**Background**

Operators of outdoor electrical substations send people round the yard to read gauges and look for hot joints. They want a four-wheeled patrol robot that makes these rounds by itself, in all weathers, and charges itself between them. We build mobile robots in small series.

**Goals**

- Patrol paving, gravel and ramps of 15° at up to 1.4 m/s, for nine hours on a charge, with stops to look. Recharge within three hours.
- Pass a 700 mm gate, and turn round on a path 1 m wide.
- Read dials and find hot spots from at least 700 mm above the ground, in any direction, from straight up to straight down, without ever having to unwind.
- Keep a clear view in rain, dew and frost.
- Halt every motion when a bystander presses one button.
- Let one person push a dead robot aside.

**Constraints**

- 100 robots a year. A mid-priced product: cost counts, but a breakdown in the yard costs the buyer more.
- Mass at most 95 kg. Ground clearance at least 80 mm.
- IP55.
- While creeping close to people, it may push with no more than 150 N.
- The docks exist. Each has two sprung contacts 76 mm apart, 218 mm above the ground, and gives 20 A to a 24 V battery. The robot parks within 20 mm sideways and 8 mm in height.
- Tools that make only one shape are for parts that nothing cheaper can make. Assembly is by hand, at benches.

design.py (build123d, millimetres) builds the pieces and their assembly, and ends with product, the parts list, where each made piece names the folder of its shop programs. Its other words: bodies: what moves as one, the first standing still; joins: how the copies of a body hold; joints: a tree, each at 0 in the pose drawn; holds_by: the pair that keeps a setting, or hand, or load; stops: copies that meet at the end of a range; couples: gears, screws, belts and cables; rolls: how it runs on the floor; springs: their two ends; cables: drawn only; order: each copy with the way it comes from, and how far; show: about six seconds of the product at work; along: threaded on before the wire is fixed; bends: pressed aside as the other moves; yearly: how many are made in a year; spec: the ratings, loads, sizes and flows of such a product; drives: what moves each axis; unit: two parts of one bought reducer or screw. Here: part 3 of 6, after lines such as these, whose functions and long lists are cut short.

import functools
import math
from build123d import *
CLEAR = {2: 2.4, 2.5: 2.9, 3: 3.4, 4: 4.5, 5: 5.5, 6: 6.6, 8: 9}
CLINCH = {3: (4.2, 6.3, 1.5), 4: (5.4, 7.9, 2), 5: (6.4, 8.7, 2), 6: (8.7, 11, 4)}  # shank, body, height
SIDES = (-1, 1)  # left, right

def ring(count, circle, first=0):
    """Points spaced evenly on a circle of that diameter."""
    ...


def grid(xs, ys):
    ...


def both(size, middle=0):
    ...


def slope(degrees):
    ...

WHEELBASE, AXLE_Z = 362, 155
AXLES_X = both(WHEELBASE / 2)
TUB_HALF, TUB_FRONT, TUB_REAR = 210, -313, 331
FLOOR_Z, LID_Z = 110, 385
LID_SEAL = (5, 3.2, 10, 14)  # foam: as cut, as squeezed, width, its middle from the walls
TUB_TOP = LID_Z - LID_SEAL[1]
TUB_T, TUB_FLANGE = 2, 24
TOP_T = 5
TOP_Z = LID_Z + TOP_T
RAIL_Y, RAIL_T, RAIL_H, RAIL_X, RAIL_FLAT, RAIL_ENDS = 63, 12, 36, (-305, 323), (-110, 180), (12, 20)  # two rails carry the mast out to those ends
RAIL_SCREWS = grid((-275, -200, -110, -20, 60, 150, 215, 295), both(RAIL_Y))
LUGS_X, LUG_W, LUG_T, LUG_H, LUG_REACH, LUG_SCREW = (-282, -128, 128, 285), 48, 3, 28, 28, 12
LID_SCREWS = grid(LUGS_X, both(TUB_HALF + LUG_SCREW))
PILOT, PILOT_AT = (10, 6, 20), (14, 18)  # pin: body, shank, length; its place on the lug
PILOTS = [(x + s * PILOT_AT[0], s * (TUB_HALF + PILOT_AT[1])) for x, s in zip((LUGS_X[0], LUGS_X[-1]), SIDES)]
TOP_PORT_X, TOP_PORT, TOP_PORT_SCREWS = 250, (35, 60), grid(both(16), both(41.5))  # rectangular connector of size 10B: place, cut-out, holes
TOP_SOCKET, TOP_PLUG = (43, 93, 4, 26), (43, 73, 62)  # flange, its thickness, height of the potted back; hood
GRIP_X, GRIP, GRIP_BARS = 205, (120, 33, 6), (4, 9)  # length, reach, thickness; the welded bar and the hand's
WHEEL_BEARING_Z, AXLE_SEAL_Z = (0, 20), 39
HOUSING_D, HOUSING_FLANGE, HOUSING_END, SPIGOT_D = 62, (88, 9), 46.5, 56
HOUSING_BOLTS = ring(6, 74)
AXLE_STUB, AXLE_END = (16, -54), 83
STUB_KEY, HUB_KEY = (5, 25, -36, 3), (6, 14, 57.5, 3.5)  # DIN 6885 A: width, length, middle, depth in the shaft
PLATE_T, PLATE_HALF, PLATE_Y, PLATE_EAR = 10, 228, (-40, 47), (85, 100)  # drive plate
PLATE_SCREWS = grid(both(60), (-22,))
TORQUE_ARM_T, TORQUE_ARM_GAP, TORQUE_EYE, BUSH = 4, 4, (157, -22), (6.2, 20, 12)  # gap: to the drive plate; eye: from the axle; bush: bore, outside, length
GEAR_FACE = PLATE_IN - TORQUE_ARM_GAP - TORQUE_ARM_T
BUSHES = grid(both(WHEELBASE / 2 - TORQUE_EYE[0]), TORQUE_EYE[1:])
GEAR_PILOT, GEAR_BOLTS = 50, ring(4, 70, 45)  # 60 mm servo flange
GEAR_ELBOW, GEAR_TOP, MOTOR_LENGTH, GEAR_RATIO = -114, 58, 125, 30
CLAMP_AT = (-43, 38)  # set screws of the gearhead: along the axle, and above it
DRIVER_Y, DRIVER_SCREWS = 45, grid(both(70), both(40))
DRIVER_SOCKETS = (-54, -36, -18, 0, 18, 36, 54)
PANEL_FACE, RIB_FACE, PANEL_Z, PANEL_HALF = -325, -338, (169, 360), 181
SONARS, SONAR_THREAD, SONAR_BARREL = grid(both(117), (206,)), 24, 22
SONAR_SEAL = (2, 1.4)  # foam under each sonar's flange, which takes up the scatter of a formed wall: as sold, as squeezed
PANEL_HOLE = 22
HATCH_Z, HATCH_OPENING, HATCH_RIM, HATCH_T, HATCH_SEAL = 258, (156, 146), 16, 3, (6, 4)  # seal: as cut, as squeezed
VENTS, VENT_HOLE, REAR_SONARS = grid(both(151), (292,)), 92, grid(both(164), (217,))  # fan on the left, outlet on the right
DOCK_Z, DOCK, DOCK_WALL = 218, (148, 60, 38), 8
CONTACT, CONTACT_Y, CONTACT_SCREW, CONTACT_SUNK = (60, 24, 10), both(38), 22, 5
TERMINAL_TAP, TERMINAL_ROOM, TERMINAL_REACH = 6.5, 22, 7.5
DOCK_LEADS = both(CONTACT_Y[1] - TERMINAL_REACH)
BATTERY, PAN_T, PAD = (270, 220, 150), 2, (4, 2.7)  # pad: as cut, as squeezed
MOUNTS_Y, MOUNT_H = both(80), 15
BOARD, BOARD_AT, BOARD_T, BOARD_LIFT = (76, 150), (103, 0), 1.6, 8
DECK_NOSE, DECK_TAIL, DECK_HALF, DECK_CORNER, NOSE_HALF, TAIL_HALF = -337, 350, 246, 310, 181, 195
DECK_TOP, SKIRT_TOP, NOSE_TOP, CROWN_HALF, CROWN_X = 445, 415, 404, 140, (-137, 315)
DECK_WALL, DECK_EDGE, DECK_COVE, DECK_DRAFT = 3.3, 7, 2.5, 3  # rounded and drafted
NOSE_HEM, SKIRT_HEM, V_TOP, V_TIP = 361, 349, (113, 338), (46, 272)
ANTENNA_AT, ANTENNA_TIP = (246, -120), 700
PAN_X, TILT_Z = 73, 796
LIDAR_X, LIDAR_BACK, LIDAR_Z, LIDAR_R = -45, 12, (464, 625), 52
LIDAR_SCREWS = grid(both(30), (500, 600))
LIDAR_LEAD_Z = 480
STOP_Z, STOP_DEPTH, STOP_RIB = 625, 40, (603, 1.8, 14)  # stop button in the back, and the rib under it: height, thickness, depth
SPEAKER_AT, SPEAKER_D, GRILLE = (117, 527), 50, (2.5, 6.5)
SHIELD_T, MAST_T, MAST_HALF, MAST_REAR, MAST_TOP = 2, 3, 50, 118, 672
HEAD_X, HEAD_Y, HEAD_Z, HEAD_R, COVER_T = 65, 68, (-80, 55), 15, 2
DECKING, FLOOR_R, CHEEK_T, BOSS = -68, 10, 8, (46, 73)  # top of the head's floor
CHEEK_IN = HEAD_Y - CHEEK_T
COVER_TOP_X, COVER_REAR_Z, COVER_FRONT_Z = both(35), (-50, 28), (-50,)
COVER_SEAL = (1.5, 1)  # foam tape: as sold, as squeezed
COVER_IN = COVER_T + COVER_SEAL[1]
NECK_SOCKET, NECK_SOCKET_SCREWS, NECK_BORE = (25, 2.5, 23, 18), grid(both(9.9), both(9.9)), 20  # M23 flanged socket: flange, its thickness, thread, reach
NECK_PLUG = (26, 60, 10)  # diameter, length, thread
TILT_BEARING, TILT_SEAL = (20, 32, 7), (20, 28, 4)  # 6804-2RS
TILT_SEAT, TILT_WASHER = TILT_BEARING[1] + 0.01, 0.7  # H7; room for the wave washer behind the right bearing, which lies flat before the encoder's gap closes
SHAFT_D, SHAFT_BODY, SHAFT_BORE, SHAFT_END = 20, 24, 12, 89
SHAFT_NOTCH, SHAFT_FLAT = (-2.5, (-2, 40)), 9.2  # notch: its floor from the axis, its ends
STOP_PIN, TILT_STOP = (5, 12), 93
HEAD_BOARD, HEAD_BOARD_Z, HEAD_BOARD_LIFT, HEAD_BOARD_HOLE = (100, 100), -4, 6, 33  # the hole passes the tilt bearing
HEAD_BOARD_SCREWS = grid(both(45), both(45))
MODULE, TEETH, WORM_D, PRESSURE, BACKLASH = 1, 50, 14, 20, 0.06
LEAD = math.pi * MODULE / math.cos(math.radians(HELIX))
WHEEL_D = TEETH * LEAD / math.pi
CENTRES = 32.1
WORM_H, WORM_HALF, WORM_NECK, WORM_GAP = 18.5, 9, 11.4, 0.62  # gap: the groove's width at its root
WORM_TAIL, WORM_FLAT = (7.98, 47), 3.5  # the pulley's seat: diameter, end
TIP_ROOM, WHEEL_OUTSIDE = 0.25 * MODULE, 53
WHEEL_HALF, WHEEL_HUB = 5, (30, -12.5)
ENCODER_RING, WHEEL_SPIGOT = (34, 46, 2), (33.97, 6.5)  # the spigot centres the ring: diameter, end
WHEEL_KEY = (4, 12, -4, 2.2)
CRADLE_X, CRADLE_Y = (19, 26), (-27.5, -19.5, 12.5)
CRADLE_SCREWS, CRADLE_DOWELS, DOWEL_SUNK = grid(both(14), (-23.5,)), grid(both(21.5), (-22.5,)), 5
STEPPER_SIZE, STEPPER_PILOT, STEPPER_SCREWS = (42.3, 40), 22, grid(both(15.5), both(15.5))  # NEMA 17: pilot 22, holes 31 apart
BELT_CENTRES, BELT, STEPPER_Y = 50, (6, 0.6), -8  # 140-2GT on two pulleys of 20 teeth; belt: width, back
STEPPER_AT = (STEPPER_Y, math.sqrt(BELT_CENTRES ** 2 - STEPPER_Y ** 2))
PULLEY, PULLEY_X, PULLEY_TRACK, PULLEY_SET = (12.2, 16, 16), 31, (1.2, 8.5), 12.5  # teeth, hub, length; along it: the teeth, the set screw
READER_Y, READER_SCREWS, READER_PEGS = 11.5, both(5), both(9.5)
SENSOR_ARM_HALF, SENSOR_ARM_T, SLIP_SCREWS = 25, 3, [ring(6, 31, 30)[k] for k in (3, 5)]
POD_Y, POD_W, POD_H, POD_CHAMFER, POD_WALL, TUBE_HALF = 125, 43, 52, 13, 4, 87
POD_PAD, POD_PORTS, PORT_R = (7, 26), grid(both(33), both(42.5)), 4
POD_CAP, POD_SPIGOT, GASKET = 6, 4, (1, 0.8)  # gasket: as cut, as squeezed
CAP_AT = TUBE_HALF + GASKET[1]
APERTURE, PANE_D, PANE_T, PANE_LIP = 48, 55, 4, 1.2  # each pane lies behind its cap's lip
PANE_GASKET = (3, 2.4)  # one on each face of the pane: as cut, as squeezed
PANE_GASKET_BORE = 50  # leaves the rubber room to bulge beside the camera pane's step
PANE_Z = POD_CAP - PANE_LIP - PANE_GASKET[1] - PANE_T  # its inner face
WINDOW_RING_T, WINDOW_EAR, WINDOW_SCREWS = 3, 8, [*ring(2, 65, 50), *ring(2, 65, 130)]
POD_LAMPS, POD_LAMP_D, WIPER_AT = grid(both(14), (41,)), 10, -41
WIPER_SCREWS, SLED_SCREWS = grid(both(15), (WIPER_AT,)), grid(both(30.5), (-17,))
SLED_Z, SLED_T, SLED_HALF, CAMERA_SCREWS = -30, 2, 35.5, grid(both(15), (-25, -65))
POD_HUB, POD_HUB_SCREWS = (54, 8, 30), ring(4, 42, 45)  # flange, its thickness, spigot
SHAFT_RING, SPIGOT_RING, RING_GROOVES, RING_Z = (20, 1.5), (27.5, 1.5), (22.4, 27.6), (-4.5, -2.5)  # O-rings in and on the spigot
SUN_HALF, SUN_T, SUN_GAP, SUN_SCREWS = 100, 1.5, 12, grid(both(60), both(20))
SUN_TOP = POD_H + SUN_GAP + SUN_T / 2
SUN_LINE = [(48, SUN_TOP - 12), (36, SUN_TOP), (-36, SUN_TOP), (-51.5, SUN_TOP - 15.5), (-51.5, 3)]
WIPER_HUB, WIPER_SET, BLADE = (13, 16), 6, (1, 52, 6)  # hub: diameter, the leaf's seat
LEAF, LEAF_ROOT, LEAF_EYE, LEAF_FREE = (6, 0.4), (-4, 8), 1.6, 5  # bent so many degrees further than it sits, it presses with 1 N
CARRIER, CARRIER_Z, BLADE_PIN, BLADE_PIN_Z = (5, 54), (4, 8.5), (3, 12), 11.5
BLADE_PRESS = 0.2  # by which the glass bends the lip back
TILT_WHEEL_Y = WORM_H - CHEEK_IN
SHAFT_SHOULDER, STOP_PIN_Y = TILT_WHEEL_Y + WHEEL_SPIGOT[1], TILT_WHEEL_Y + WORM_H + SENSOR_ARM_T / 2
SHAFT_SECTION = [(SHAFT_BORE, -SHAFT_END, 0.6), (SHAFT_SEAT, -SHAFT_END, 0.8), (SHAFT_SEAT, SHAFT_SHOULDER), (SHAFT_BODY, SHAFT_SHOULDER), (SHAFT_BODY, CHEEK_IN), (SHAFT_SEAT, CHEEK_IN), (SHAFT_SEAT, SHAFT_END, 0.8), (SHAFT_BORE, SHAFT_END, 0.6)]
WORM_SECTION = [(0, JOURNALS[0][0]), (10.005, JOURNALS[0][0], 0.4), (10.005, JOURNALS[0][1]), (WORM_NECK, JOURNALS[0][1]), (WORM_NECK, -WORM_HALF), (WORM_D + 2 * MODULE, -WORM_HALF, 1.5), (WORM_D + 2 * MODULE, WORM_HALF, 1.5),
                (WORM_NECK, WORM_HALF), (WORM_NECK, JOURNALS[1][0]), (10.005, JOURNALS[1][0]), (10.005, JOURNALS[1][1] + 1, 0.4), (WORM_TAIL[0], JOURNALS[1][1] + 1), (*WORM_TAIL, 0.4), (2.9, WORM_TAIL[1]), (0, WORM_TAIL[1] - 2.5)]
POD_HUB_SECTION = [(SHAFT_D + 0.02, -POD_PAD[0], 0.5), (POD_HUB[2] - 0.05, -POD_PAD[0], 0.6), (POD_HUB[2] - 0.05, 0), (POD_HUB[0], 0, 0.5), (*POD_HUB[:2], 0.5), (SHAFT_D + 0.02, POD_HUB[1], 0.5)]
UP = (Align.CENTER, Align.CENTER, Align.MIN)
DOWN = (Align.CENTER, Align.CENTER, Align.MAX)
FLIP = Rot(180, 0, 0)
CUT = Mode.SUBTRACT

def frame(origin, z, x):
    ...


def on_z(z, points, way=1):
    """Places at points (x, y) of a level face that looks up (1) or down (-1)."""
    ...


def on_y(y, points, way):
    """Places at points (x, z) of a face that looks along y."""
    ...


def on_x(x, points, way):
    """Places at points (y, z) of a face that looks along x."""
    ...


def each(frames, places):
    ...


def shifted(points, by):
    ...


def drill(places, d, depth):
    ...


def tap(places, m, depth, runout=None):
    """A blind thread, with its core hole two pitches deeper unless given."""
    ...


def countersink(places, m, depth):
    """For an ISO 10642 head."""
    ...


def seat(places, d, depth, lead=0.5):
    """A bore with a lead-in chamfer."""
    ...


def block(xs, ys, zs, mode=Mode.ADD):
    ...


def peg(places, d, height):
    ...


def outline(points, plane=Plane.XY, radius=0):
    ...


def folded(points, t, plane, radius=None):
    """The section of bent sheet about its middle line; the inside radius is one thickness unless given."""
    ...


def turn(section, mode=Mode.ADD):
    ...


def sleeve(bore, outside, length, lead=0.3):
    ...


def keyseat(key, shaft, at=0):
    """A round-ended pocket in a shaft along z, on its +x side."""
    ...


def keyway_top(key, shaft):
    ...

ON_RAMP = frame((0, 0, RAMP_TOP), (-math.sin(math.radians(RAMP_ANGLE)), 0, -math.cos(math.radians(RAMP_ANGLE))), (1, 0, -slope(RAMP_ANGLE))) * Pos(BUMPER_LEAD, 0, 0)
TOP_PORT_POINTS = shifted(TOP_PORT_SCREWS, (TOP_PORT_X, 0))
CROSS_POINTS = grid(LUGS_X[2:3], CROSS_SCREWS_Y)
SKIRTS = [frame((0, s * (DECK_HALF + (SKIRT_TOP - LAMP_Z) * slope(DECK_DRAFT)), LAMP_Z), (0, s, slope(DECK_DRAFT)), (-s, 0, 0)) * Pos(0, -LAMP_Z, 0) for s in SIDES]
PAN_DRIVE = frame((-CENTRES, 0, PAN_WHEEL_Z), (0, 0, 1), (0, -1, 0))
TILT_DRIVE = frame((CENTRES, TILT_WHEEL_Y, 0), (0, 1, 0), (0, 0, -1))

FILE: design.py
def make_sensor_arm():
    """Reaches from the cradle over the wheel with the encoder's reader. On the pan axis it carries the slip ring; on the tilt axis its two horns stop the shaft's pin."""
    back, half, lean = CRADLE_Y[0] - 1.5, SENSOR_ARM_HALF, TILT_STOP - 90
    tip = CENTRES - STOP_PIN[0] / 2 / math.cos(math.radians(lean))
    with BuildPart() as arm:
        with BuildSketch():
            add(outline([(-half, back), (half, back), (half, tip - half * slope(lean)), (0, tip), (-half, tip - half * slope(lean))], radius=2))
            with Locations((0, CENTRES)):
                Circle(SHAFT_BODY / 2 + 0.75, mode=CUT)
        extrude(amount=SENSOR_ARM_T)
        drill(on_z(SENSOR_ARM_T, CRADLE_SCREWS), CLEAR[4], SENSOR_ARM_T)
        drill(on_z(SENSOR_ARM_T, CRADLE_DOWELS), 5, SENSOR_ARM_T)
        drill(on_z(SENSOR_ARM_T, grid(READER_SCREWS, (READER_Y,))), CLEAR[2.5], SENSOR_ARM_T)
        drill(on_z(SENSOR_ARM_T, grid(READER_PEGS, (READER_Y,))), 2, SENSOR_ARM_T)
        drill(on_z(SENSOR_ARM_T, shifted(SLIP_SCREWS, (0, CENTRES))), 2.5, SENSOR_ARM_T)
    return arm.part


SET_SCREW_Y = POD_Y - POD_W - POD_HUB[1] / 2
STOP_PIN_AT = on_y(-SHAFT_BODY / 2, [(0, STOP_PIN_Y)], -1)


def make_tilt_shaft():
    """Along z. Its notch goes past the axis, so the pods' leads leave it standing still while it tilts, and only twist in the bore."""
    with BuildPart() as shaft:
        turn(SHAFT_SECTION)
        keyseat(WHEEL_KEY, SHAFT_D, TILT_WHEEL_Y)
        block((SHAFT_NOTCH[0], SHAFT_BODY), both(SHAFT_BODY), SHAFT_NOTCH[1], CUT)
        drill(STOP_PIN_AT, STOP_PIN[0], SHAFT_BODY / 2)
        for z in both(SET_SCREW_Y):
            block((SHAFT_FLAT, SHAFT_D), both(SHAFT_D), both(3, z), CUT)
    return shaft.part


def make_head_board():
    with BuildPart() as board:
        with BuildSketch():
            RectangleRounded(*HEAD_BOARD, 3)
        extrude(amount=BOARD_T)
        drill(on_z(BOARD_T, HEAD_BOARD_SCREWS), 3.2, BOARD_T)
        drill(on_z(BOARD_T, [(0, -HEAD_BOARD_Z)]), HEAD_BOARD_HOLE, BOARD_T)
    return board.part


# ---------------------------------------------------------------- pods


def octagon(w, h, across, up=None):
    up = up or across
    return [(w, up - h), (w, h - up), (w - across, h), (across - w, h), (-w, h - up), (-w, up - h), (across - w, -h), (w - across, -h)]


POD_OUTLINE = octagon(POD_W, POD_H, POD_CHAMFER)
SPIGOT_OUTLINE = octagon(POD_W - POD_PAD[0] - 0.5, POD_H - POD_WALL - 0.3, 13.5, 22)


def pod_section():
    """The extrusion: screw lobes in its corners, and a pad where the hub is screwed on."""
    with BuildSketch() as hollow:
        Polygon(*octagon(POD_W - POD_WALL, POD_H - POD_WALL, POD_CHAMFER - 2.5), align=None)
        with Locations(*POD_PORTS):
            Circle(PORT_R, mode=CUT)
        with Locations((POD_W, 0)):
            RectangleRounded(2 * POD_PAD[0], 2 * POD_PAD[1], 2, mode=CUT)
    with BuildSketch() as section:
        add(outline(POD_OUTLINE, radius=3))
        add(hollow.sketch, mode=CUT)
    return section.sketch


def make_pod_tube():
    with BuildPart() as tube:
        extrude(Plane.YZ * pod_section(), amount=TUBE_HALF, both=True)
        for way in SIDES:
            tap(on_x(way * TUBE_HALF, POD_PORTS, way), 3, 8)
        seat(on_y(POD_W, [(0, 0)], 1), POD_HUB[2], POD_PAD[0])
        tap(on_y(POD_W, POD_HUB_SCREWS, 1), 4, 5.1, 1.1)
        drill(on_z(POD_H, SUN_SCREWS), 3, POD_WALL)
    return tube.part


def make_pod_hub():
    with BuildPart() as hub:
        turn(POD_HUB_SECTION)
        for inner, outer in ((0, RING_GROOVES[0]), (RING_GROOVES[1], POD_HUB[0])):
            turn([(inner, RING_Z[0]), (outer, RING_Z[0]), (outer, RING_Z[1]), (inner, RING_Z[1])], CUT)
        countersink(on_z(POD_HUB[1], POD_HUB_SCREWS), 4, POD_HUB[1])
        drill(on_x(POD_HUB[0] / 2, [(0, POD_HUB[1] / 2)], 1), 5, POD_HUB[0] / 2)
    return hub.part


def make_pod_gasket():
    with BuildPart() as gasket:
        with BuildSketch():
            add(outline(POD_OUTLINE, radius=3))
            add(outline(octagon(POD_W - POD_WALL, POD_H - POD_WALL + 0.2, 16, 19), radius=2), mode=CUT)
        extrude(amount=GASKET[0])
        drill(on_z(GASKET[0], POD_PORTS), CLEAR[3], GASKET[0])
    return gasket.part


@functools.cache
def make_rear_cap():
    """z points out of the pod and y up; the spigot pilots in the tube."""
    with BuildPart() as cap:
        extrude(outline(POD_OUTLINE, radius=3), amount=POD_CAP)
        extrude(outline(SPIGOT_OUTLINE, radius=3), amount=-POD_SPIGOT)
        countersink(on_z(POD_CAP, POD_PORTS), 3, POD_CAP)
    return cap.part


@functools.cache
def make_thermal_cap():
    """The pane goes in from behind, so the pod's own pressure only seats it harder."""
    with BuildPart() as cap:
        add(make_rear_cap())
        drill(on_z(POD_CAP, [(0, 0)]), APERTURE + 1, PANE_LIP)
        seat(on_z(-POD_SPIGOT, [(0, 0)], -1), PANE_D + 2, POD_SPIGOT + POD_CAP - PANE_LIP)
        tap(on_z(-POD_SPIGOT, SLED_SCREWS + WINDOW_SCREWS, -1), 3, 7)
    return cap.part


def make_camera_cap():
    with BuildPart() as cap:
        add(make_thermal_cap())
        drill(on_z(POD_CAP, POD_LAMPS), POD_LAMP_D, POD_CAP + POD_SPIGOT)
        drill(on_z(POD_CAP, [(0, WIPER_AT)]), 8, POD_CAP + POD_SPIGOT)
        tap(on_z(-POD_SPIGOT, WIPER_SCREWS, -1), 2.5, 5.5)
    return cap.part


def make_window_gasket():
    with BuildPart() as gasket:
        turn([row[:2] for row in sleeve(PANE_GASKET_BORE, PANE_D + 1, PANE_GASKET[0])])
    return gasket.part


def make_window_ring():
    """Screwed down on the cap's spigot, it squeezes both of the pane's gaskets by a fifth"""
    with BuildPart() as clamp:
        with BuildSketch() as shape:
            Circle(PANE_D / 2 + 0.5)
            for x, y in WINDOW_SCREWS:
                SlotCenterPoint((x / 2, y / 2), (x, y), WINDOW_EAR)
            Circle(APERTURE / 2, mode=CUT)
        extrude(shape.sketch, amount=WINDOW_RING_T)
        drill(on_z(WINDOW_RING_T, WINDOW_SCREWS), CLEAR[3], WINDOW_RING_T)
    return clamp.part


def make_camera_sled():
    """A shelf with two ears that are screwed to the front cap; in the cap's frame"""
    t, front, ear = SLED_T, -POD_SPIGOT - SLED_T / 2, 26
    line = [(SLED_Z - t / 2, -80), (SLED_Z - t / 2, front), (SLED_SCREWS[0][1] + 5, front)]
    with BuildPart() as sled:
        extrude(folded(line, t, Plane.YZ), amount=SLED_HALF, both=True)
        block(both(ear), (SLED_Z - t, 0), (-POD_SPIGOT - 4 * t, 0), CUT)
        drill(on_z(-POD_SPIGOT, SLED_SCREWS), CLEAR[3], t)
        drill(on_y(SLED_Z, CAMERA_SCREWS, 1), CLEAR[3], t)
    return sled.part


def make_sunshield():
    with BuildPart() as shield:
        extrude(folded(SUN_LINE, SUN_T, Plane.YZ, 2), amount=SUN_HALF, both=True)
        drill(on_z(SUN_TOP + SUN_T / 2, SUN_SCREWS), CLEAR[3], SUN_T)
    return shield.part


WIPER_INSERTS = on_y(-WIPER_HUB[0] / 2, [(0, WIPER_SET)], -1) + on_z(WIPER_HUB[1], [(0, 0)])


def make_wiper_hub():
    """About the wiper's shaft; z = 0 is the cap's face. The arm lies in its groove."""
    d, top = WIPER_HUB
    with BuildPart() as hub:
        turn([(0, 1), (d, 1), (d, top + 1, 1), (0, top + 1)])
        block(both(LEAF[0] / 2 + 0.15), both(d), (top, top + 1), CUT)
        drill(on_z(1, [(0, 0)], -1), 4.1, top - 6)
        drill(WIPER_INSERTS[1:], 4, top)
        drill(WIPER_INSERTS[:1], 4, 4)
        drill(WIPER_INSERTS[:1], CLEAR[3], d / 2)
    return hub.part


def make_wiper_arm():
    """A leaf spring, with an eye curled round the carrier's pin."""
    (width, t), (tail, knee) = LEAF, LEAF_ROOT
    z, eye, r = WIPER_HUB[1] + t / 2, Vector(-WIPER_AT, BLADE_PIN_Z), LEAF_EYE + t / 2
    reach = eye - Vector(knee, z)
    fall = math.degrees(math.atan2(reach.Y, reach.X) + math.asin(r / reach.length))
    with BuildSketch(Plane.YZ) as section:
        with BuildLine():
            curl = CenterArc(eye, r, 90 + fall, -270)
            FilletPolyline((tail, z), (knee, z), curl @ 0, radius=r)
        trace(line_width=t)
    with BuildPart() as arm:
        extrude(section.sketch, amount=width / 2, both=True)
        drill(on_z(z + t / 2, [(0, 0)]), CLEAR[3], t)
    return arm.part


def make_blade_carrier():
    """Rocks on a pin at its middle, so that the whole blade lies on the glass."""
    (width, length), (low, high), (pin, across), (t, blade, top) = CARRIER, CARRIER_Z, BLADE_PIN, BLADE
    with BuildPart() as carrier:
        block(both(across / 2), both(4, -WIPER_AT), (low, BLADE_PIN_Z + 4))
        fillet(carrier.edges().filter_by(Axis.X).group_by(Axis.Z)[-1], 3)
        block(both(LEAF[0] / 2 + 0.25), both(4, -WIPER_AT), (high, BLADE_PIN_Z + 4), CUT)
        block(both(width / 2), both(length / 2, -WIPER_AT), (low, high))
        block(both(t / 2 + 0.1), both(blade / 2 + 0.2, -WIPER_AT), (low, top), CUT)
        drill(on_x(across / 2, [(-WIPER_AT, BLADE_PIN_Z)], 1), pin + 0.2, across)
    return carrier.part


def make_wiper_blade():
    t, length, high = BLADE
    with BuildPart() as blade:
        with BuildSketch():
            RectangleRounded(length, high + BLADE_PRESS, 0.5)
        extrude(amount=t)
    return blade.part


# ---------------------------------------------------------------- bought parts


def socket(z, across, depth):
    with BuildSketch(Plane.XY.offset(z)) as hexagon:
        RegularPolygon(across / 2, 6, major_radius=False)
    extrude(hexagon.sketch, amount=-depth, mode=CUT)


@functools.cache
def screw(kind, m, length):
    head, key = {2.5: (4.5, 2), 3: (5.5, 2.5), 4: (7, 3), 5: (8.5, 4), 6: (10, 5), 8: (13, 6)}[m]
    shank = [(0, -length), (m, -length, 0.1 * m)]
    with BuildPart() as part:
        if kind == "ISO4762":
            turn([*shank, (m, 0), (head, 0), (head, m, 0.1 * m), (0, m)])
            socket(m, key, 0.55 * m)
        elif kind == "ISO7380":
            wide = {3: 5.7, 4: 7.6, 5: 9.5, 6: 10.5}[m]
            turn([*shank, (m, 0), (wide, 0), (wide, 0.08 * m), (0.9 * wide, 0.22 * m), (0.7 * wide, 0.42 * m), (0.45 * wide, 0.55 * m), (0, 0.55 * m)])
            socket(0.55 * m, 0.62 * m, 0.35 * m)
        elif kind == "ISO10642":
            turn([*shank, (m, -0.62 * m), (2.24 * m, 0), (0, 0)])
            socket(0, 0.62 * m, 0.44 * m)
        else:
            turn([*shank, (m, 0), (0, 0)])
            socket(0, 0.5 * m, 0.39 * length)
    return part.part


@functools.cache
def tube(bore, outside, length, start=0):
    """Washers, standoffs, inserts, seals, dowels and panes."""
    with BuildPart() as part:
        turn([(bore, start), (outside, start), (outside, start + length), (bore, start + length)])
    return part.part


@functools.cache
def nut(m, across, height, collar=0):
    with BuildPart() as part:
        with BuildSketch():
            RegularPolygon(across / 2, 6, major_radius=False)
        extrude(amount=height)
        if collar:
            turn([(0, height), (across - 1.1, height), (across - 1.1, height + collar, 1.2), (0, height + collar)])
        drill(on_z(height + collar, [(0, 0)]), m, height + collar)
    return part.part


@functools.cache
def clinch_nut(m):
    shank, body, height = CLINCH[m]
    with BuildPart() as part:
        turn([(m, -0.9), (shank, -0.9), (shank, 0), (body, 0), (body, height), (m, height)])
    return part.part

@functools.cache
def bearing_ring(size, outer):
    bore, outside, width = size
    race = bore + 0.32 * (outside - bore)
    with BuildPart() as part:
        turn([(race + 0.5, 0), (outside, 0, 0.3), (outside, width, 0.3), (race + 0.5, width)] if outer else [(bore, 0, 0.3), (race, 0), (race, width), (bore, width, 0.3)])
    return part.part


@functools.cache
def lip_seal(size):
    bore, outside, width = size
    with BuildPart() as part:
        turn([(bore, 0.5), (bore + 2, 0.5), (bore + 2.5, width - 1.2), (outside - 3, width - 1.2), (outside - 3, 0), (outside, 0, 0.3), (outside, width), (bore + 1, width), (bore, 2)])
    return part.part


def circlip(bore, outside, t, gap):
    with BuildPart() as part:
        add(tube(bore, outside, t))
        block((0, outside), both(gap / 2), (0, t), CUT)
    return part.part


def o_ring(size):
    with BuildPart() as part:
        Torus(sum(size) / 2, size[1] / 2)
    return part.part


def parallel_key(key, shaft):
    """As it lies in its shaft."""
    width, length, middle, depth = key
    with BuildPart() as part:
        with BuildSketch(Plane((shaft / 2 - depth, 0, middle), x_dir=(0, 0, 1), z_dir=(1, 0, 0))):
            SlotOverall(length - 0.1, width)
        extrude(amount=width)
    return part.part


def slotted_nut():
    with BuildPart() as part:
        turn([(SHAFT_D, 0), (27, 0), (32, 1.5), (32, 6), (SHAFT_D, 6)])
        with PolarLocations(16, 4, 45):
            Box(4, 4, 6, align=UP, mode=CUT)
    return part.part


def grommet(hole, bore, panel):
    with BuildPart() as part:
        turn([(bore, -panel - 2), (hole + 1.6, -panel - 2, 0.8), (hole + 1.6, -panel), (hole, -panel), (hole, 0), (hole + 4, 0), (hole + 4, 2, 1), (bore, 2)])
    return part.part


PORT_SHELL, PORT_LATCH = (TOP_PORT[0] - 3, TOP_PORT[1] - 2, 14), (0.6, 20, 3)  # the socket's shell under the plate; its two lugs


def top_socket():
    """z = 0 is the top plate's upper face. The leads of all that stands on the plate are potted in its back."""
    (w, length, thick, height), (across, along, depth), (proud, wide, tall) = TOP_SOCKET, PORT_SHELL, PORT_LATCH
    with BuildPart() as part:
        for size, top in ((length, thick), (TOP_PLUG[1], height)):
            with BuildSketch():
                RectangleRounded(w, size, 4)
            extrude(amount=top)
        block(both(across / 2), both(along / 2), (-TOP_T - depth, 0))
        block(both(across / 2 + proud), both(wide / 2), (-TOP_T - depth, tall - TOP_T - depth))
        drill(on_z(thick, TOP_PORT_SCREWS), CLEAR[4], thick)
    return part.part


def top_plug():
    """z = 0 is its mouth; two latches hook over the socket's lugs."""
    (w, length, height), (across, along, depth), (proud, wide, tall) = TOP_PLUG, PORT_SHELL, PORT_LATCH
    with BuildPart() as part:
        with BuildSketch():
            RectangleRounded(w, length, 4)
        extrude(amount=-height)
        block(both(across / 2), both(along / 2), (2 - depth, 0), CUT)
        block(both(across / 2 + proud), both(wide / 2), (2 - depth, 2 - depth + tall), CUT)
    return part.part


def pilot_pin():
    d, shank, length = PILOT
    with BuildPart() as part:
        turn([(0, -TOP_T), (shank, -TOP_T, 0.3), (shank, 0), (d, 0), (d, 2 * LUG_T), (2, length), (0, length)])
        socket(3 - TOP_T, 3, 3)
    return part.part


def ring_terminal():
    """Its barrel is bent up beside the screw."""
    with BuildPart() as part:
        add(tube(5.3, 11, 1))
        block((4, TERMINAL_REACH + 2), both(2.5), (0, 1))
        peg(on_z(1, [(TERMINAL_REACH + 0.75, 0)]), 5, 9)
    return part.part


def wave_washer():
    """Drawn 0.15 into the bearing and into its seat."""
    bore, outside, t, rise = 26.5, TILT_BEARING[1] - 0.4, 0.5, TILT_WASHER + 0.3
    with BuildSketch(Plane.XZ) as wave:
        with BuildLine():
            ThreePointArc((-outside / 2 - 0.5, t / 2 - 0.06), (0, rise - t / 2), (outside / 2 + 0.5, t / 2 - 0.06))
        trace(line_width=t)
    with BuildPart() as part:
        extrude(wave.sketch, amount=outside, both=True)
        add(tube(bore, outside, rise + 2, -1), mode=Mode.INTERSECT)
    return part.part


FAN_DEPTH = 42


def vent(fan):
    """A louvred hood with its filter mat, on a frame that latches in the wall; z = 0 is the wall's outer face."""
    half = VENT_HOLE / 2 - 0.3
    with BuildPart() as part:
        block(both(half), both(half), (-16, 0))
        block(both(half + 0.8), both(8), (-TUB_T - 3, -TUB_T))
        block(both(half - 1.5), both(half - 1.5), (-16, 0), CUT)
        with BuildSketch():
            RectangleRounded(109, 109, 5)
        extrude(amount=8)
        with Locations((0, 0, 8)), GridLocations(1, 11, 1, 8):
            Box(VENT_HOLE - 4, 6, 5, align=DOWN, mode=CUT)
        if fan:
            block(both(half), both(half), (-FAN_DEPTH, -16))
            turn([(36, -FAN_DEPTH + 3), (84, -FAN_DEPTH + 3), (84, -16), (36, -16)], CUT)
            with Locations((0, 0, -FAN_DEPTH)), PolarLocations(30, 8):
                Cylinder(10.5, 3, align=UP, mode=CUT)
    return part.part


def rubber_mount():
    with BuildPart() as part:
        turn([(5, 0), (20, 0), (20, 2), (17, MOUNT_H / 2), (20, MOUNT_H - 2), (20, MOUNT_H), (5, MOUNT_H), (5, MOUNT_H - 7), (0, MOUNT_H - 7), (0, 7), (5, 7)])
    return part.part


def torque_bush():
    """Its steel core stands out of the rubber at both ends."""
    bore, outside, length = BUSH
    with BuildPart() as part:
        add(tube(bore, 10, length, -length / 2))
        turn([(10, 1 - length / 2), (outside, 1 - length / 2, 0.5), (outside, length / 2 - 1, 0.5), (10, length / 2 - 1)])
    return part.part


def flange_nut():
    with BuildPart() as part:
        add(nut(12, 18, 12, 3.6))
        turn([(12, 0), (26, 0), (26, 1.8), (17, 4), (12, 4)])
    return part.part


def hex_standoff(m, flats, length, stud):
    with BuildPart() as part:
        add(nut(m, flats, length))
        peg(on_z(-stud, [(0, 0)]), m, stud + max(1, length - 10))
    return part.part


ON_GEAR_TOP = frame((0, GEAR_TOP, GEAR_ELBOW), (0, 1, 0), (-1, 0, 0))
OUTPUT_SCREW, INPUT_SCREW = on_y(AXLE_STUB[0] / 2, [(0, CLAMP_AT[0])], 1), on_y(-7, [(0, CLAMP_AT[1] - GEAR_TOP)], -1)  # on the shafts


def gearhead_case():
    """Planetary stages along the axle, then the bevel elbow and the motor's flange."""
    with BuildPart() as case:
        with BuildSketch(Plane.XY.offset(GEAR_FACE)):
            RectangleRounded(62, 62, 6)
        extrude(amount=-12)
        turn([(0, GEAR_FACE + 3), (GEAR_PILOT - 0.02, GEAR_FACE + 3, 0.5), (GEAR_PILOT - 0.02, GEAR_FACE), (60, GEAR_FACE), (60, GEAR_ELBOW + 31), (0, GEAR_ELBOW + 31)])
        block(both(31), (-31, 31), both(31, GEAR_ELBOW))
        with BuildSketch(Plane(ON_GEAR_TOP)):
            RectangleRounded(60, 60, 5)
        extrude(amount=31 - GEAR_TOP)
        drill(on_z(GEAR_FACE + 3, [(0, 0)]), 28.2, GEAR_FACE + 3 - GEAR_ELBOW)
        drill(on_z(GEAR_FACE, GEAR_BOLTS), 5, 11)
        drill([ON_GEAR_TOP], 24.2, GEAR_TOP)
        drill(each([*OUTPUT_SCREW, ON_GEAR_TOP * INPUT_SCREW[0]], [Pos(0, 0, 24)]), 6, 24)
        drill([ON_GEAR_TOP], 50.02, 4)
        drill(each([ON_GEAR_TOP], on_z(0, GEAR_BOLTS)), 4, 12)
    return case.part


def gearhead_output():
    with BuildPart() as output:
        turn([(0, GEAR_ELBOW + 6.1), (12, GEAR_ELBOW + 6.1), (28, GEAR_ELBOW + 14.1), (28, GEAR_FACE + 3), (AXLE_STUB[0], GEAR_FACE + 3, 0.5), (AXLE_STUB[0], AXLE_STUB[1] - 1), (0, AXLE_STUB[1] - 1)])
        block((0, keyway_top(STUB_KEY, AXLE_STUB[0])), both(STUB_KEY[0] / 2), (AXLE_STUB[1], GEAR_FACE + 3), CUT)
        drill(each(OUTPUT_SCREW, [Pos(0, 0, 6)]), 5, 8)
    return output.part


def gearhead_input():
    with BuildPart() as hub:
        turn([(0, 6.1 - GEAR_TOP), (12, 6.1 - GEAR_TOP), (24, 12.1 - GEAR_TOP), (24, -6), (14, -6, 0.5), (14, -31), (0, -31)])
        block((0, 9.3), both(2.5), (-31, -6), CUT)
        drill(each(INPUT_SCREW, [Pos(0, 0, 5)]), 4, 7)
    return hub.part


MOTOR_SOCKETS = (88, 114)  # power with brake, and encoder; from the flange


def servo_case():
    """Flange, stator, brake and encoder cap, along z."""
    with BuildPart() as case:
        with BuildSketch():
            RectangleRounded(60, 60, 5)
        extrude(amount=7)
        for start, end, half in ((7, 70, 30), (70, 72, 28.5), (72, 102, 30), (102, MOTOR_LENGTH, 28)):
            extrude(outline(octagon(half, half, 17), Plane.XY.offset(start)), amount=end - start)
        peg(on_z(0, [(0, 0)], -1), 50, 3)
        peg(on_y(27, grid((0,), MOTOR_SOCKETS), 1), 15, 13)
        drill(on_z(7, GEAR_BOLTS), CLEAR[4], 7)
        drill(on_z(-3, [(0, 0)], -1), 14.2, 108)
        drill(on_z(62, [(0, 0)]), 30.4, 50)
    return case.part


def servo_rotor():
    with BuildPart() as rotor:
        turn([(0, -30), (14, -30, 0.5), (14, 12.1), (30, 12.1), (30, 61.9), (14, 61.9), (14, 104), (0, 104)])
        block((0, 9), both(2.5), (-28, -8))
    return rotor.part


def servo_driver():
    with BuildPart() as driver:
        block(both(75), both(50), (0, 3))
        block(both(64), both(50), (3, 34))
        peg(on_y(50, grid(DRIVER_SOCKETS, (17,)), 1), 14, 8)
        drill(on_z(3, DRIVER_SCREWS), CLEAR[4], 3)
    return driver.part


BATTERY_SOCKETS = [(-38, 125), (0, 98), (-58, 98), (-18, 125), (56, 125), (2, 125)]  # plus, charge, CAN, three for minus


def battery():
    with BuildPart() as pack:
        Box(*BATTERY, align=UP)
        fillet(pack.edges(), 4)
        peg(on_x(BATTERY[0] / 2, BATTERY_SOCKETS, 1), 16, 10)
        for side in SIDES:  # two sunk handles
            block((side * 6, side * 70), both(58), (BATTERY[2] - 40, BATTERY[2]), CUT)
            block(both(7, side * 38), both(58), (BATTERY[2] - 12, BATTERY[2] - 1))
    return pack.part


SOCKET_H = 6


def socket_places(unit, kind):
    """On the computer's front, on the inertial unit's back, and on top of the others."""
    w, _, h = unit[1]
    way = {"computer": -1, "imu": 1}.get(kind)
    return on_x(way * w / 2, SOCKETS[kind], way) if way else on_z(h, SOCKETS[kind])


def boxed(unit, kind, fins=0):
    """A cased unit with tapped holes in its base, and keyed sockets."""
    _, (w, d, h), screws = unit
    with BuildPart() as case:
        with BuildSketch():
            RectangleRounded(w, d, 3)
        extrude(amount=h)
        if fins:
            with Locations((0, 0, h)), GridLocations(w / (fins + 1), 1, fins, 1):
                Box(w / (fins + 1) / 2, d, 7, align=DOWN, mode=CUT)
        peg(socket_places(unit, kind), 11, SOCKET_H)
        drill(on_z(0, screws, -1), 4, 9)
    return case.part


SOCKETS = {
    "computer": grid(range(-72, 9, 20), (30,)), "router": grid(range(-45, 46, 15), (0,)), "amplifier": grid((0,), (-26, 0, 26)),
    "converter": grid((-27, -9, 9, 27), (0,)), "contactor": [(-16, -10), (16, -10), (0, 10), (-16, 10), (16, 10)], "fuse": grid(both(24), (0,)), "imu": [(0, 10)],
}


def panel_unit(section):
    """Sensors, switches and sockets that stand in a hole: z = 0 is the panel's outer face."""
    with BuildPart() as part:
        turn(section)
    return part.part


SONAR = [(0, -48), (12, -48), (12, -38), (SONAR_BARREL, -38, 1), (SONAR_BARREL, -9), (SONAR_THREAD, -9, 0.8), (SONAR_THREAD, SONAR_SEAL[1]), (30, SONAR_SEAL[1]), (30, 4, 1), (0, 4)]
STOP_BUTTON = [(0, -STOP_DEPTH), (PANEL_HOLE - 3, -STOP_DEPTH), (PANEL_HOLE - 3, -16), (PANEL_HOLE, -16), (PANEL_HOLE, 0), (30, 0), (30, 10), (20, 10), (20, 17), (40, 17), (40, 25), (30, 30), (0, 32)]
MAIN_SWITCH = [(0, -48), (PANEL_HOLE - 1, -48), (PANEL_HOLE - 1, -16), (PANEL_HOLE, -16), (PANEL_HOLE, 0), (36, 0), (36, 8, 2), (22, 8), (20, 26, 2), (0, 26)]
SERVICE_PORT = [(0, -26), (PANEL_HOLE, -26, 1), (PANEL_HOLE, 0), (30, 0), (30, 4), (26, 4), (26, 18, 2), (0, 18)]
KEY_SWITCH = [(0, -48), (PANEL_HOLE - 3, -48), (PANEL_HOLE - 3, -16), (PANEL_HOLE, -16), (PANEL_HOLE, 0), (30, 0), (30, 10, 1.5), (16, 10), (16, 13, 1), (0, 13)]
PANEL_FUSE = [(0, -48), (PANEL_HOLE - 4, -48), (PANEL_HOLE - 4, -16), (PANEL_HOLE, -16), (PANEL_HOLE, 0), (28, 0), (28, 4), (22, 4), (22, 16, 2), (0, 16)]
MICROPHONE = [(0, -14), (8, -14, 0.5), (8, 0), (10, 0), (10, 2, 0.6), (0, 2)]
PROBE = [(0, -9), (8, -9, 0.5), (8, 0), (10, 0), (10, 2), (8.5, 2), (8.5, 11, 1.5), (0, 11)]
POD_LAMP = [(0, -18), (8, -18), (8, -10), (POD_LAMP_D - 0.05, -10), (POD_LAMP_D - 0.05, 0), (0, 0)]
SPEAKER = [(0, -10), (28, -10), (28, -7), (SPEAKER_D - 4, -4), (SPEAKER_D, -4), (SPEAKER_D, 0), (SPEAKER_D - 6, 0), (18, -4), (0, -3)]


def antenna():
    tip = ANTENNA_TIP - DECK_TOP
    with BuildPart() as whip:
        with BuildSketch(Plane.XZ):
            with BuildLine():
                Polyline((6, 30), (9, 30), (9, 29))
                ThreePointArc((9, 29), (16, 16), (13, 5))
                Polyline((13, 5), (15, 4), (15, 0), (8, 0), (8, -16), (0, -16), (0, tip), (2.5, tip), (3.5, tip - 3), (3.5, tip - 25))
                Spline((3.5, tip - 25), (6, tip - 80), (9, 110), (8, 60), (6, 30))
            make_face()
        revolve(axis=Axis.Z)
    return whip.part


def lidar():
    """Body, lower ring, conical window and top cap, joined by a spine at the back."""
    (low, high), back = LIDAR_Z, LIDAR_BACK - LIDAR_X
    with BuildPart() as part:
        turn([(0, low), (2 * LIDAR_R, low, 2), (2 * LIDAR_R, 532), (113, 532), (110, 547, 1.5), (93, 547), (74, 603), (110, 603, 1.5), (114, high), (0, high)])
        block((0, back), both(LIDAR_R), (low, 532))
        block((30, back), both(38), (532, high))
        peg(on_x(back, [(0, LIDAR_LEAD_Z)], 1), 16, 10)
        drill(on_x(back, LIDAR_SCREWS, 1), 5, 10)
    return part.part


def plain_box(size):
    with BuildPart() as part:
        Box(*size, align=UP)
    return part.part


def stepper_case():
    """Along z from its flange, with its socket on the far end."""
    across, length = STEPPER_SIZE
    with BuildPart() as case:
        extrude(outline(octagon(across / 2, across / 2, 4)), amount=length)
        peg(on_z(0, [(0, 0)], -1), STEPPER_PILOT - 0.02, 2)
        block(both(6), both(3), (length, length + 4))
        drill(on_z(-2, [(0, 0)], -1), 5.2, length - 2)
        drill(on_z(length - 8, [(0, 0)]), 24.4, length - 16)
        drill(on_z(0, STEPPER_SCREWS, -1), 3, 5.5)
    return case.part


def stepper_rotor():
    length = STEPPER_SIZE[1]
    with BuildPart() as rotor:
        turn([(0, -24), (4.99, -24, 0.3), (4.99, 8.1), (24, 8.1), (24, length - 8.1), (4.99, length - 8.1), (4.99, length - 5), (0, length - 5)])
        block((2, 3), both(3), (-24, -6), CUT)
    return rotor.part


def ground_worm():
    """Single start, right hand, along z; a gap of the thread lies on +x at z = 0."""
    root, tip = WORM_D / 2 - MODULE - TIP_ROOM, WORM_D / 2 + MODULE + 0.3
    wide = WORM_GAP / 2 + (tip - root) * slope(PRESSURE)
    gap = outline([(root, -WORM_GAP / 2), (tip, -wide), (tip, wide), (root, WORM_GAP / 2)], Plane.XZ)
    with BuildPart() as one_turn:
        with BuildLine() as path:
            Helix(LEAD, LEAD, root)
        sweep(gap, path=path.line, is_frenet=True)
    with BuildPart() as worm:
        turn(WORM_SECTION)
        for k in range(-4, 4):
            with Locations((0, 0, k * LEAD)):
                add(one_turn.part, mode=CUT)
        block((WORM_FLAT, WORM_TAIL[0]), both(WORM_TAIL[0]), both(2.5, PULLEY_X + PULLEY_SET), CUT)
    return worm.part


def swept_gap(z, r):
    """The two angles between which the worm's thread passes through the wheel, at height z and radius r."""
    root, tip, ends = WORM_D / 2 - MODULE - TIP_ROOM, WORM_D / 2 + MODULE + TIP_ROOM + 0.01, []
    for turned in (math.radians(k / 10) for k in range(-300, 301)):
        along, out = r * math.sin(turned), CENTRES - r * math.cos(turned)
        if math.hypot(out, z) <= tip:
            half = (LEAD - WORM_GAP) / 2 + BACKLASH - (math.hypot(out, z) - root) * slope(PRESSURE)
            ends += [turned + (flank - along + LEAD * math.atan2(z, out) / math.tau) / (WHEEL_D / 2) for flank in both(half)]
    return min(ends), max(ends)


def wheel_teeth(z):
    """The throated wheel's outline at height z; a tooth lies on +x at z = 0."""
    root, tip = (min(CENTRES - math.sqrt(r ** 2 - z ** 2), WHEEL_OUTSIDE / 2) for r in (WORM_D / 2 + MODULE + TIP_ROOM, WORM_D / 2 - MODULE))
    radii, step = (root, (root + tip) / 2, tip), math.tau / TEETH
    falling, rising = zip(*[swept_gap(z, r) for r in radii])
    flank = lambda angles, k: [(r * math.cos(a + (k + 0.5) * step), r * math.sin(a + (k + 0.5) * step)) for r, a in zip(radii, angles)]
    with BuildSketch(Plane.XY.offset(z)) as sketch:
        with BuildLine():
            for k in range(TEETH):
                ThreePointArc(*flank(falling, k)[::-1])
                Line(flank(falling, k)[0], flank(rising, k)[0])
                ThreePointArc(*flank(rising, k))
                Line(flank(rising, k)[-1], flank(falling, k + 1)[-1])
        make_face()
    return sketch.sketch


def throated_wheel():
    with BuildPart() as wheel:
        loft([wheel_teeth(k * WHEEL_HALF / 2) for k in range(-2, 3)])
        turn([(0, WHEEL_HUB[1]), (*WHEEL_HUB, 0.4), (WHEEL_HUB[0], 0), (WHEEL_SPIGOT[0], 0), (*WHEEL_SPIGOT, 0.3), (0, WHEEL_SPIGOT[1])])
        bore, ends = SHAFT_D + 0.02, (WHEEL_HUB[1], WHEEL_SPIGOT[1])
        seat(on_z(ends[1], [(0, 0)]), bore, ends[1] - ends[0])
        seat(on_z(ends[0], [(0, 0)], -1), bore, 1)
        block((0, keyway_top(WHEEL_KEY, SHAFT_D)), both(WHEEL_KEY[0] / 2), ends, CUT)
    return wheel.part


ON_PULLEY = on_x(PULLEY[1] / 2, [(0, PULLEY_SET)], 1)


def pulley(bore):
    (teeth, hub, length), (start, end) = PULLEY, PULLEY_TRACK
    with BuildPart() as part:
        turn([(bore, 0, 0.3), (hub, 0), (hub, start), (teeth, start), (teeth, end), (hub, end), (hub, length, 0.5), (bore, length)])
        drill(on_z(end, ring(20, teeth - 0.3)), 1.15, end - start)
        drill(ON_PULLEY, 3, hub / 2)
    return part.part


def belt():
    """Its back; the teeth are left out"""
    width, back = BELT
    with BuildPart() as part:
        with BuildSketch(Plane.XY.offset((sum(PULLEY_TRACK) - width) / 2)):
            SlotCenterPoint(Vector(STEPPER_AT) / 2, STEPPER_AT, PULLEY[0] + 2 * back)
            SlotCenterPoint(Vector(STEPPER_AT) / 2, STEPPER_AT, PULLEY[0], mode=CUT)
        extrude(amount=width)
    return part.part


def cover_seal():
    """Laid round a cheek's edge, and pierced by the cover's screws."""
    thick, inset = COVER_SEAL[0], COVER_IN - COVER_SEAL[0] / 2
    x, top, foot = HEAD_X - inset, HEAD_Z[1] - inset, DECKING + thick
    with BuildPart() as tape:
        extrude(folded([(-x, foot), (-x, top), (x, top), (x, foot)], thick, Plane.XZ, HEAD_R - inset - thick / 2), amount=CHEEK_T / 2, both=True)
        drill(on_z(HEAD_Z[1], grid(COVER_TOP_X, (0,))) + on_x(HEAD_X, grid((0,), COVER_REAR_Z), 1) + on_x(-HEAD_X, grid((0,), COVER_FRONT_Z), -1), 3, 2 * COVER_T)
    return tape.part


def encoder_reader():
    with BuildPart() as reader:
        block(both(12), both(4), (-11, 0))
        peg(on_z(0, grid(READER_PEGS, (0,))), 1.97, 2)
        drill(on_z(0, grid(READER_SCREWS, (0,))), 2.5, 6)
    return reader.part


SLIP_Z = DECKING + 2 * WORM_H + SENSOR_ARM_T
SLIP_BODY, SLIP_END, SLIP_SLEEVE = -25, -36, (7, 11, 25, -52)  # from the flange; sleeve: bore, outside, length, its lower end


def slip_ring_case():
    with BuildPart() as case:
        turn([(6.1, SLIP_BODY), (12.4, SLIP_BODY), (12.4, 0), (36, 0), (36, 2.5), (0, 2.5), (0, -2), (6.1, -2)])
        drill(on_z(2.5, SLIP_SCREWS), CLEAR[2.5], 2.5)
    return case.part


def slip_ring_rotor():
    with BuildPart() as rotor:
        turn([(0, SLIP_END), (7.8, SLIP_END, 0.4), (7.8, SLIP_BODY - 0.1), (6, SLIP_BODY - 0.1), (6, -2.1), (0, -2.1)])
    return rotor.part


def neck_socket():
    """z = 0 is its flange's seat. Behind it, three JST GH headers take the slip ring's plugs, each of which passes the spindle's bore."""
    flange, thick, thread, reach = NECK_SOCKET
    with BuildPart() as part:
        with BuildSketch():
            RectangleRounded(flange, flange, 2.5)
        extrude(amount=thick)
        turn([(0, -8), (NECK_BORE - 0.2, -8, 0.5), (NECK_BORE - 0.2, 0), (thread - 2, 0), (thread - 2, reach - NECK_PLUG[2]), (thread, reach - NECK_PLUG[2]), (thread, reach, 0.6), (0, reach)])
        drill(on_z(thick, NECK_SOCKET_SCREWS), CLEAR[2.5], thick)
    return part.part


def neck_plug():
    d, length, thread = NECK_PLUG
    with BuildPart() as part:
        turn([(NECK_SOCKET[2], 0), (d, 0, 0.5), (d, 18, 0.5), (d - 2, 18), (d - 2, length - 12), (d - 6, length, 1), (0, length), (0, thread - 2), (NECK_SOCKET[2], thread - 2)])
    return part.part


def stepped_pane():
    """Its middle stands flush with the cap, so that the wiper crosses no rim."""
    with BuildPart() as pane:
        turn([(0, 0), (PANE_D, 0), (PANE_D, PANE_T), (APERTURE, PANE_T), (APERTURE, POD_CAP - PANE_Z), (0, POD_CAP - PANE_Z)])
    return pane.part


def imager(body, barrel):
    """A camera in its cap's frame: the block, its foot on the sled and its lens barrel."""
    (w, h, start, end), front = body, PANE_Z - 1.4
    with BuildPart() as part:
        with BuildSketch(Plane.XY.offset(start)):
            RectangleRounded(w, h, 4)
        extrude(amount=end - start)
        block(both(20), (SLED_Z, -15), (-72, -18))
        peg(on_z(start, [(0, 0)]), barrel, front - start)
        block(both(9), both(5, 12), (end, end - 5))
        drill(on_y(SLED_Z, CAMERA_SCREWS, -1), 3, 6)
    return part.part


ZOOM_BLOCK, THERMAL_CORE = ((50, 60, -12, -90), 39), ((45, 45, -40, -80), 39)


def wiper_case():
    with BuildPart() as case:
        block(both(18.5), both(6), (-2, 0))
        block(both(11), both(5.5), (-32, -2))
        peg(on_z(0, [(0, 0)]), 7.9, POD_CAP + POD_SPIGOT)
        drill(on_z(POD_CAP + POD_SPIGOT, [(0, 0)]), 4.1, 20)
        drill(on_z(0, [(x, 0) for x, _ in WIPER_SCREWS]), CLEAR[2.5], 2)
    return case.part


def wiper_shaft():
    with BuildPart() as shaft:
        turn([(0, -19.9), (4, -19.9), (4, 10, 0.3), (0, 10)])
        block(both(2), (-2, -1.5), (2, 10), CUT)
    return shaft.part


# ---------------------------------------------------------------- places

HERE = [Location()]
WHEEL_NAMES = ("front left", "rear left", "front right", "rear right")
WHEELS = [frame((x, s * TUB_HALF, AXLE_Z), (0, s, 0), (-s, 0, 0)) for s in SIDES for x in AXLES_X]
PLATES = [frame((0, s * (TUB_HALF - TUB_T), AXLE_Z), (0, s, 0), (-s, 0, 0)) for s in SIDES]
MOTORS = each(WHEELS, [ON_GEAR_TOP])
TORQUE_ARMS = [at * Pos(0, 0, GEAR_FACE + TORQUE_ARM_T / 2) * Rot(0, 180 * (x * s < 0), 0) for at, (s, x) in zip(WHEELS, grid(SIDES, AXLES_X))]
DRIVERS = each(PLATES, [Pos(0, DRIVER_Y, -PLATE_T) * Rot(0, 180, 0)])
FRONT, REAR = Pos(TUB_FRONT, 0, 0), Pos(TUB_REAR, 0, 0) * Rot(0, 0, 180)
HEM_RISE = (SKIRT_HEM - V_TOP[1]) / (DECK_CORNER - V_TOP[0])
GRIPS = [frame((end * GRIP_X, s * TUB_HALF, V_TOP[1] + (GRIP_X - V_TOP[0]) * HEM_RISE), (-end * HEM_RISE, 0, 1), (s, 0, s * end * HEM_RISE)) for end in SIDES for s in SIDES]
HATCH = on_x(TUB_REAR + HATCH_SEAL[1], [(0, HATCH_Z)], 1)
DOCKS = each(HATCH, on_z(HATCH_T, [(0, DOCK_Z - HATCH_Z)]))
CONTACTS = each(DOCKS, on_z(DOCK[2] - CONTACT_SUNK, grid(CONTACT_Y, (0,))))
TERMINALS = [CONTACTS[0] * FLIP, CONTACTS[1] * Rot(0, 180, 0)]
CONTACT_SCREWS = each(CONTACTS, on_z(CONTACT_SUNK - DOCK_WALL, grid(both(CONTACT_SCREW), (0,)), -1))
LAMP_HOUSINGS = each(SKIRTS, [Pos(0, 0, -DECK_WALL)])
HEAD = Pos(PAN_X, 0, TILT_Z)
NECK_FOOT = on_z(MAST_TOP, [(PAN_X, 0)], -1)
WORM_DRIVES = [HEAD * PAN_DRIVE, HEAD * TILT_DRIVE]
WORMS = each(WORM_DRIVES, [frame((0, 0, 0), (1, 0, 0), (0, -1, 0))])
WORM_WHEELS = each(WORM_DRIVES, [Pos(0, CENTRES, 0) * Rot(0, 0, 180)])
MOTOR_PLATES = each(WORM_DRIVES, on_x(CRADLE_X[1], [(0, 0)], 1))
STEPPERS = each(WORM_DRIVES, on_x(CRADLE_X[1], [STEPPER_AT], -1))
WORM_PULLEYS, MOTOR_PULLEYS = each(WORMS, [Pos(0, 0, PULLEY_X)]), each(STEPPERS, [Pos(0, 0, CRADLE_X[1] - PULLEY_X) * FLIP])
SLIP = HEAD * Pos(0, 0, SLIP_Z) * Rot(0, 0, -90)
SPINDLE = HEAD * Rot(0, 0, 90)
SHAFT = HEAD * frame((0, 0, 0), (0, 1, 0), (0, 0, 1))
HEAD_BOARDS = each([HEAD], on_y(CHEEK_IN - HEAD_BOARD_LIFT, [(0, HEAD_BOARD_Z)], -1))
PODS = [HEAD * Pos(0, s * POD_Y, 0) * Rot(0, 0, 90 + 90 * s) for s in SIDES]
POD_HUBS = each(PODS, [frame((0, POD_W, 0), (0, 1, 0), (0, 0, 1))])
POD_FRONTS, POD_REARS = (each([HEAD], on_x(way * CAP_AT, grid(both(POD_Y), (0,)), way)) for way in SIDES)
THERMAL, CAMERA = POD_FRONTS
WIPER = CAMERA * Pos(0, WIPER_AT, POD_CAP)
SONAR_SEATS = on_x(PANEL_FACE, SONARS, -1) + on_x(TUB_REAR, REAR_SONARS, 1)


def up(frames, z):
    return each(frames, [Pos(0, 0, z)])


def under(frames, z):
    return each(frames, [Pos(0, 0, z) * FLIP])


PLACES = {
    # chassis
    "Tub": HERE,
    "Front wall": [FRONT],
    "Rear wall": [REAR],
    "Lid lug": [Pos(x, s * TUB_HALF, LID_Z) * Rot(0, 0, 90 - 90 * s) for x in LUGS_X for s in SIDES],
    "Lifting grip": GRIPS,
    "Lid seal": up(HERE, TUB_TOP - (LID_SEAL[0] - LID_SEAL[1]) / 2),
    "Top plate": up(HERE, LID_Z),
    "Lid rail": on_z(TOP_Z, grid((0,), both(RAIL_Y))),
    "Cross rail": on_z(LID_Z, [(LUGS_X[2], 0)]),
    "Rail screw": on_z(LID_Z, RAIL_SCREWS, -1) + on_z(TOP_Z, CROSS_POINTS),
    "Lid nut": on_z(TOP_Z, LID_SCREWS),
    "Pilot pin": on_z(LID_Z, PILOTS, -1),
    "Lid washer": on_z(LID_Z - LUG_T, LID_SCREWS, -1),
    "Lid screw": on_z(LID_Z - LUG_T - 1.2, LID_SCREWS, -1),
    "Top socket": on_z(TOP_Z, [(TOP_PORT_X, 0)]),
    "Top socket screw": on_z(TOP_Z + TOP_SOCKET[2], TOP_PORT_POINTS),
    "Top plug": on_z(LID_Z - 2, [(TOP_PORT_X, 0)]),
    "Dock grommet": each(DOCKS, on_z(0, grid(DOCK_LEADS, (0,)))),
    "Bumper grommet": [FRONT * ON_RAMP],
    "Sonar grommet": on_x(TUB_FRONT, SONARS, -1),
    # wheel drives
    "Drive plate": PLATES,
    "Plate screw": each(PLATES, on_z(TUB_T, PLATE_SCREWS)),
    "Gearhead": WHEELS,
    "Gearhead output": WHEELS,
    "Output set screw": each(WHEELS, up(OUTPUT_SCREW, 4.99)),
    "Gearhead input": MOTORS,
    "Input set screw": each(MOTORS, up(INPUT_SCREW, 4)),
    "Gearhead screw": each(WHEELS, on_z(GEAR_FACE + TORQUE_ARM_T, GEAR_BOLTS)),
    "Torque arm": TORQUE_ARMS,
    "Torque bush": each(TORQUE_ARMS, on_z(0, [TORQUE_EYE])),
    "Bush screw": [at for plate, s in zip(PLATES, SIDES) for at in each([plate], on_z(-PLATE_T - BUSH[2], BUSHES[::-s], -1))],
    "Servo motor": MOTORS,
    "Servo rotor": MOTORS,
    "Motor screw": each(MOTORS, on_z(7, GEAR_BOLTS)),
    "Servo driver": DRIVERS,
    "Driver screw": each(DRIVERS, on_z(3, DRIVER_SCREWS)),
    "Bearing housing": WHEELS,
    "Housing O-ring": up(WHEELS, 0.78),
    "Housing screw": each(WHEELS, on_z(HOUSING_FLANGE[1], HOUSING_BOLTS)),
    "Wheel bearing inner ring": each(WHEELS, [Pos(0, 0, z) for z in WHEEL_BEARING_Z]),
    "Wheel bearing outer ring": each(WHEELS, [Pos(0, 0, z) for z in WHEEL_BEARING_Z]),
    "Axle": WHEELS,
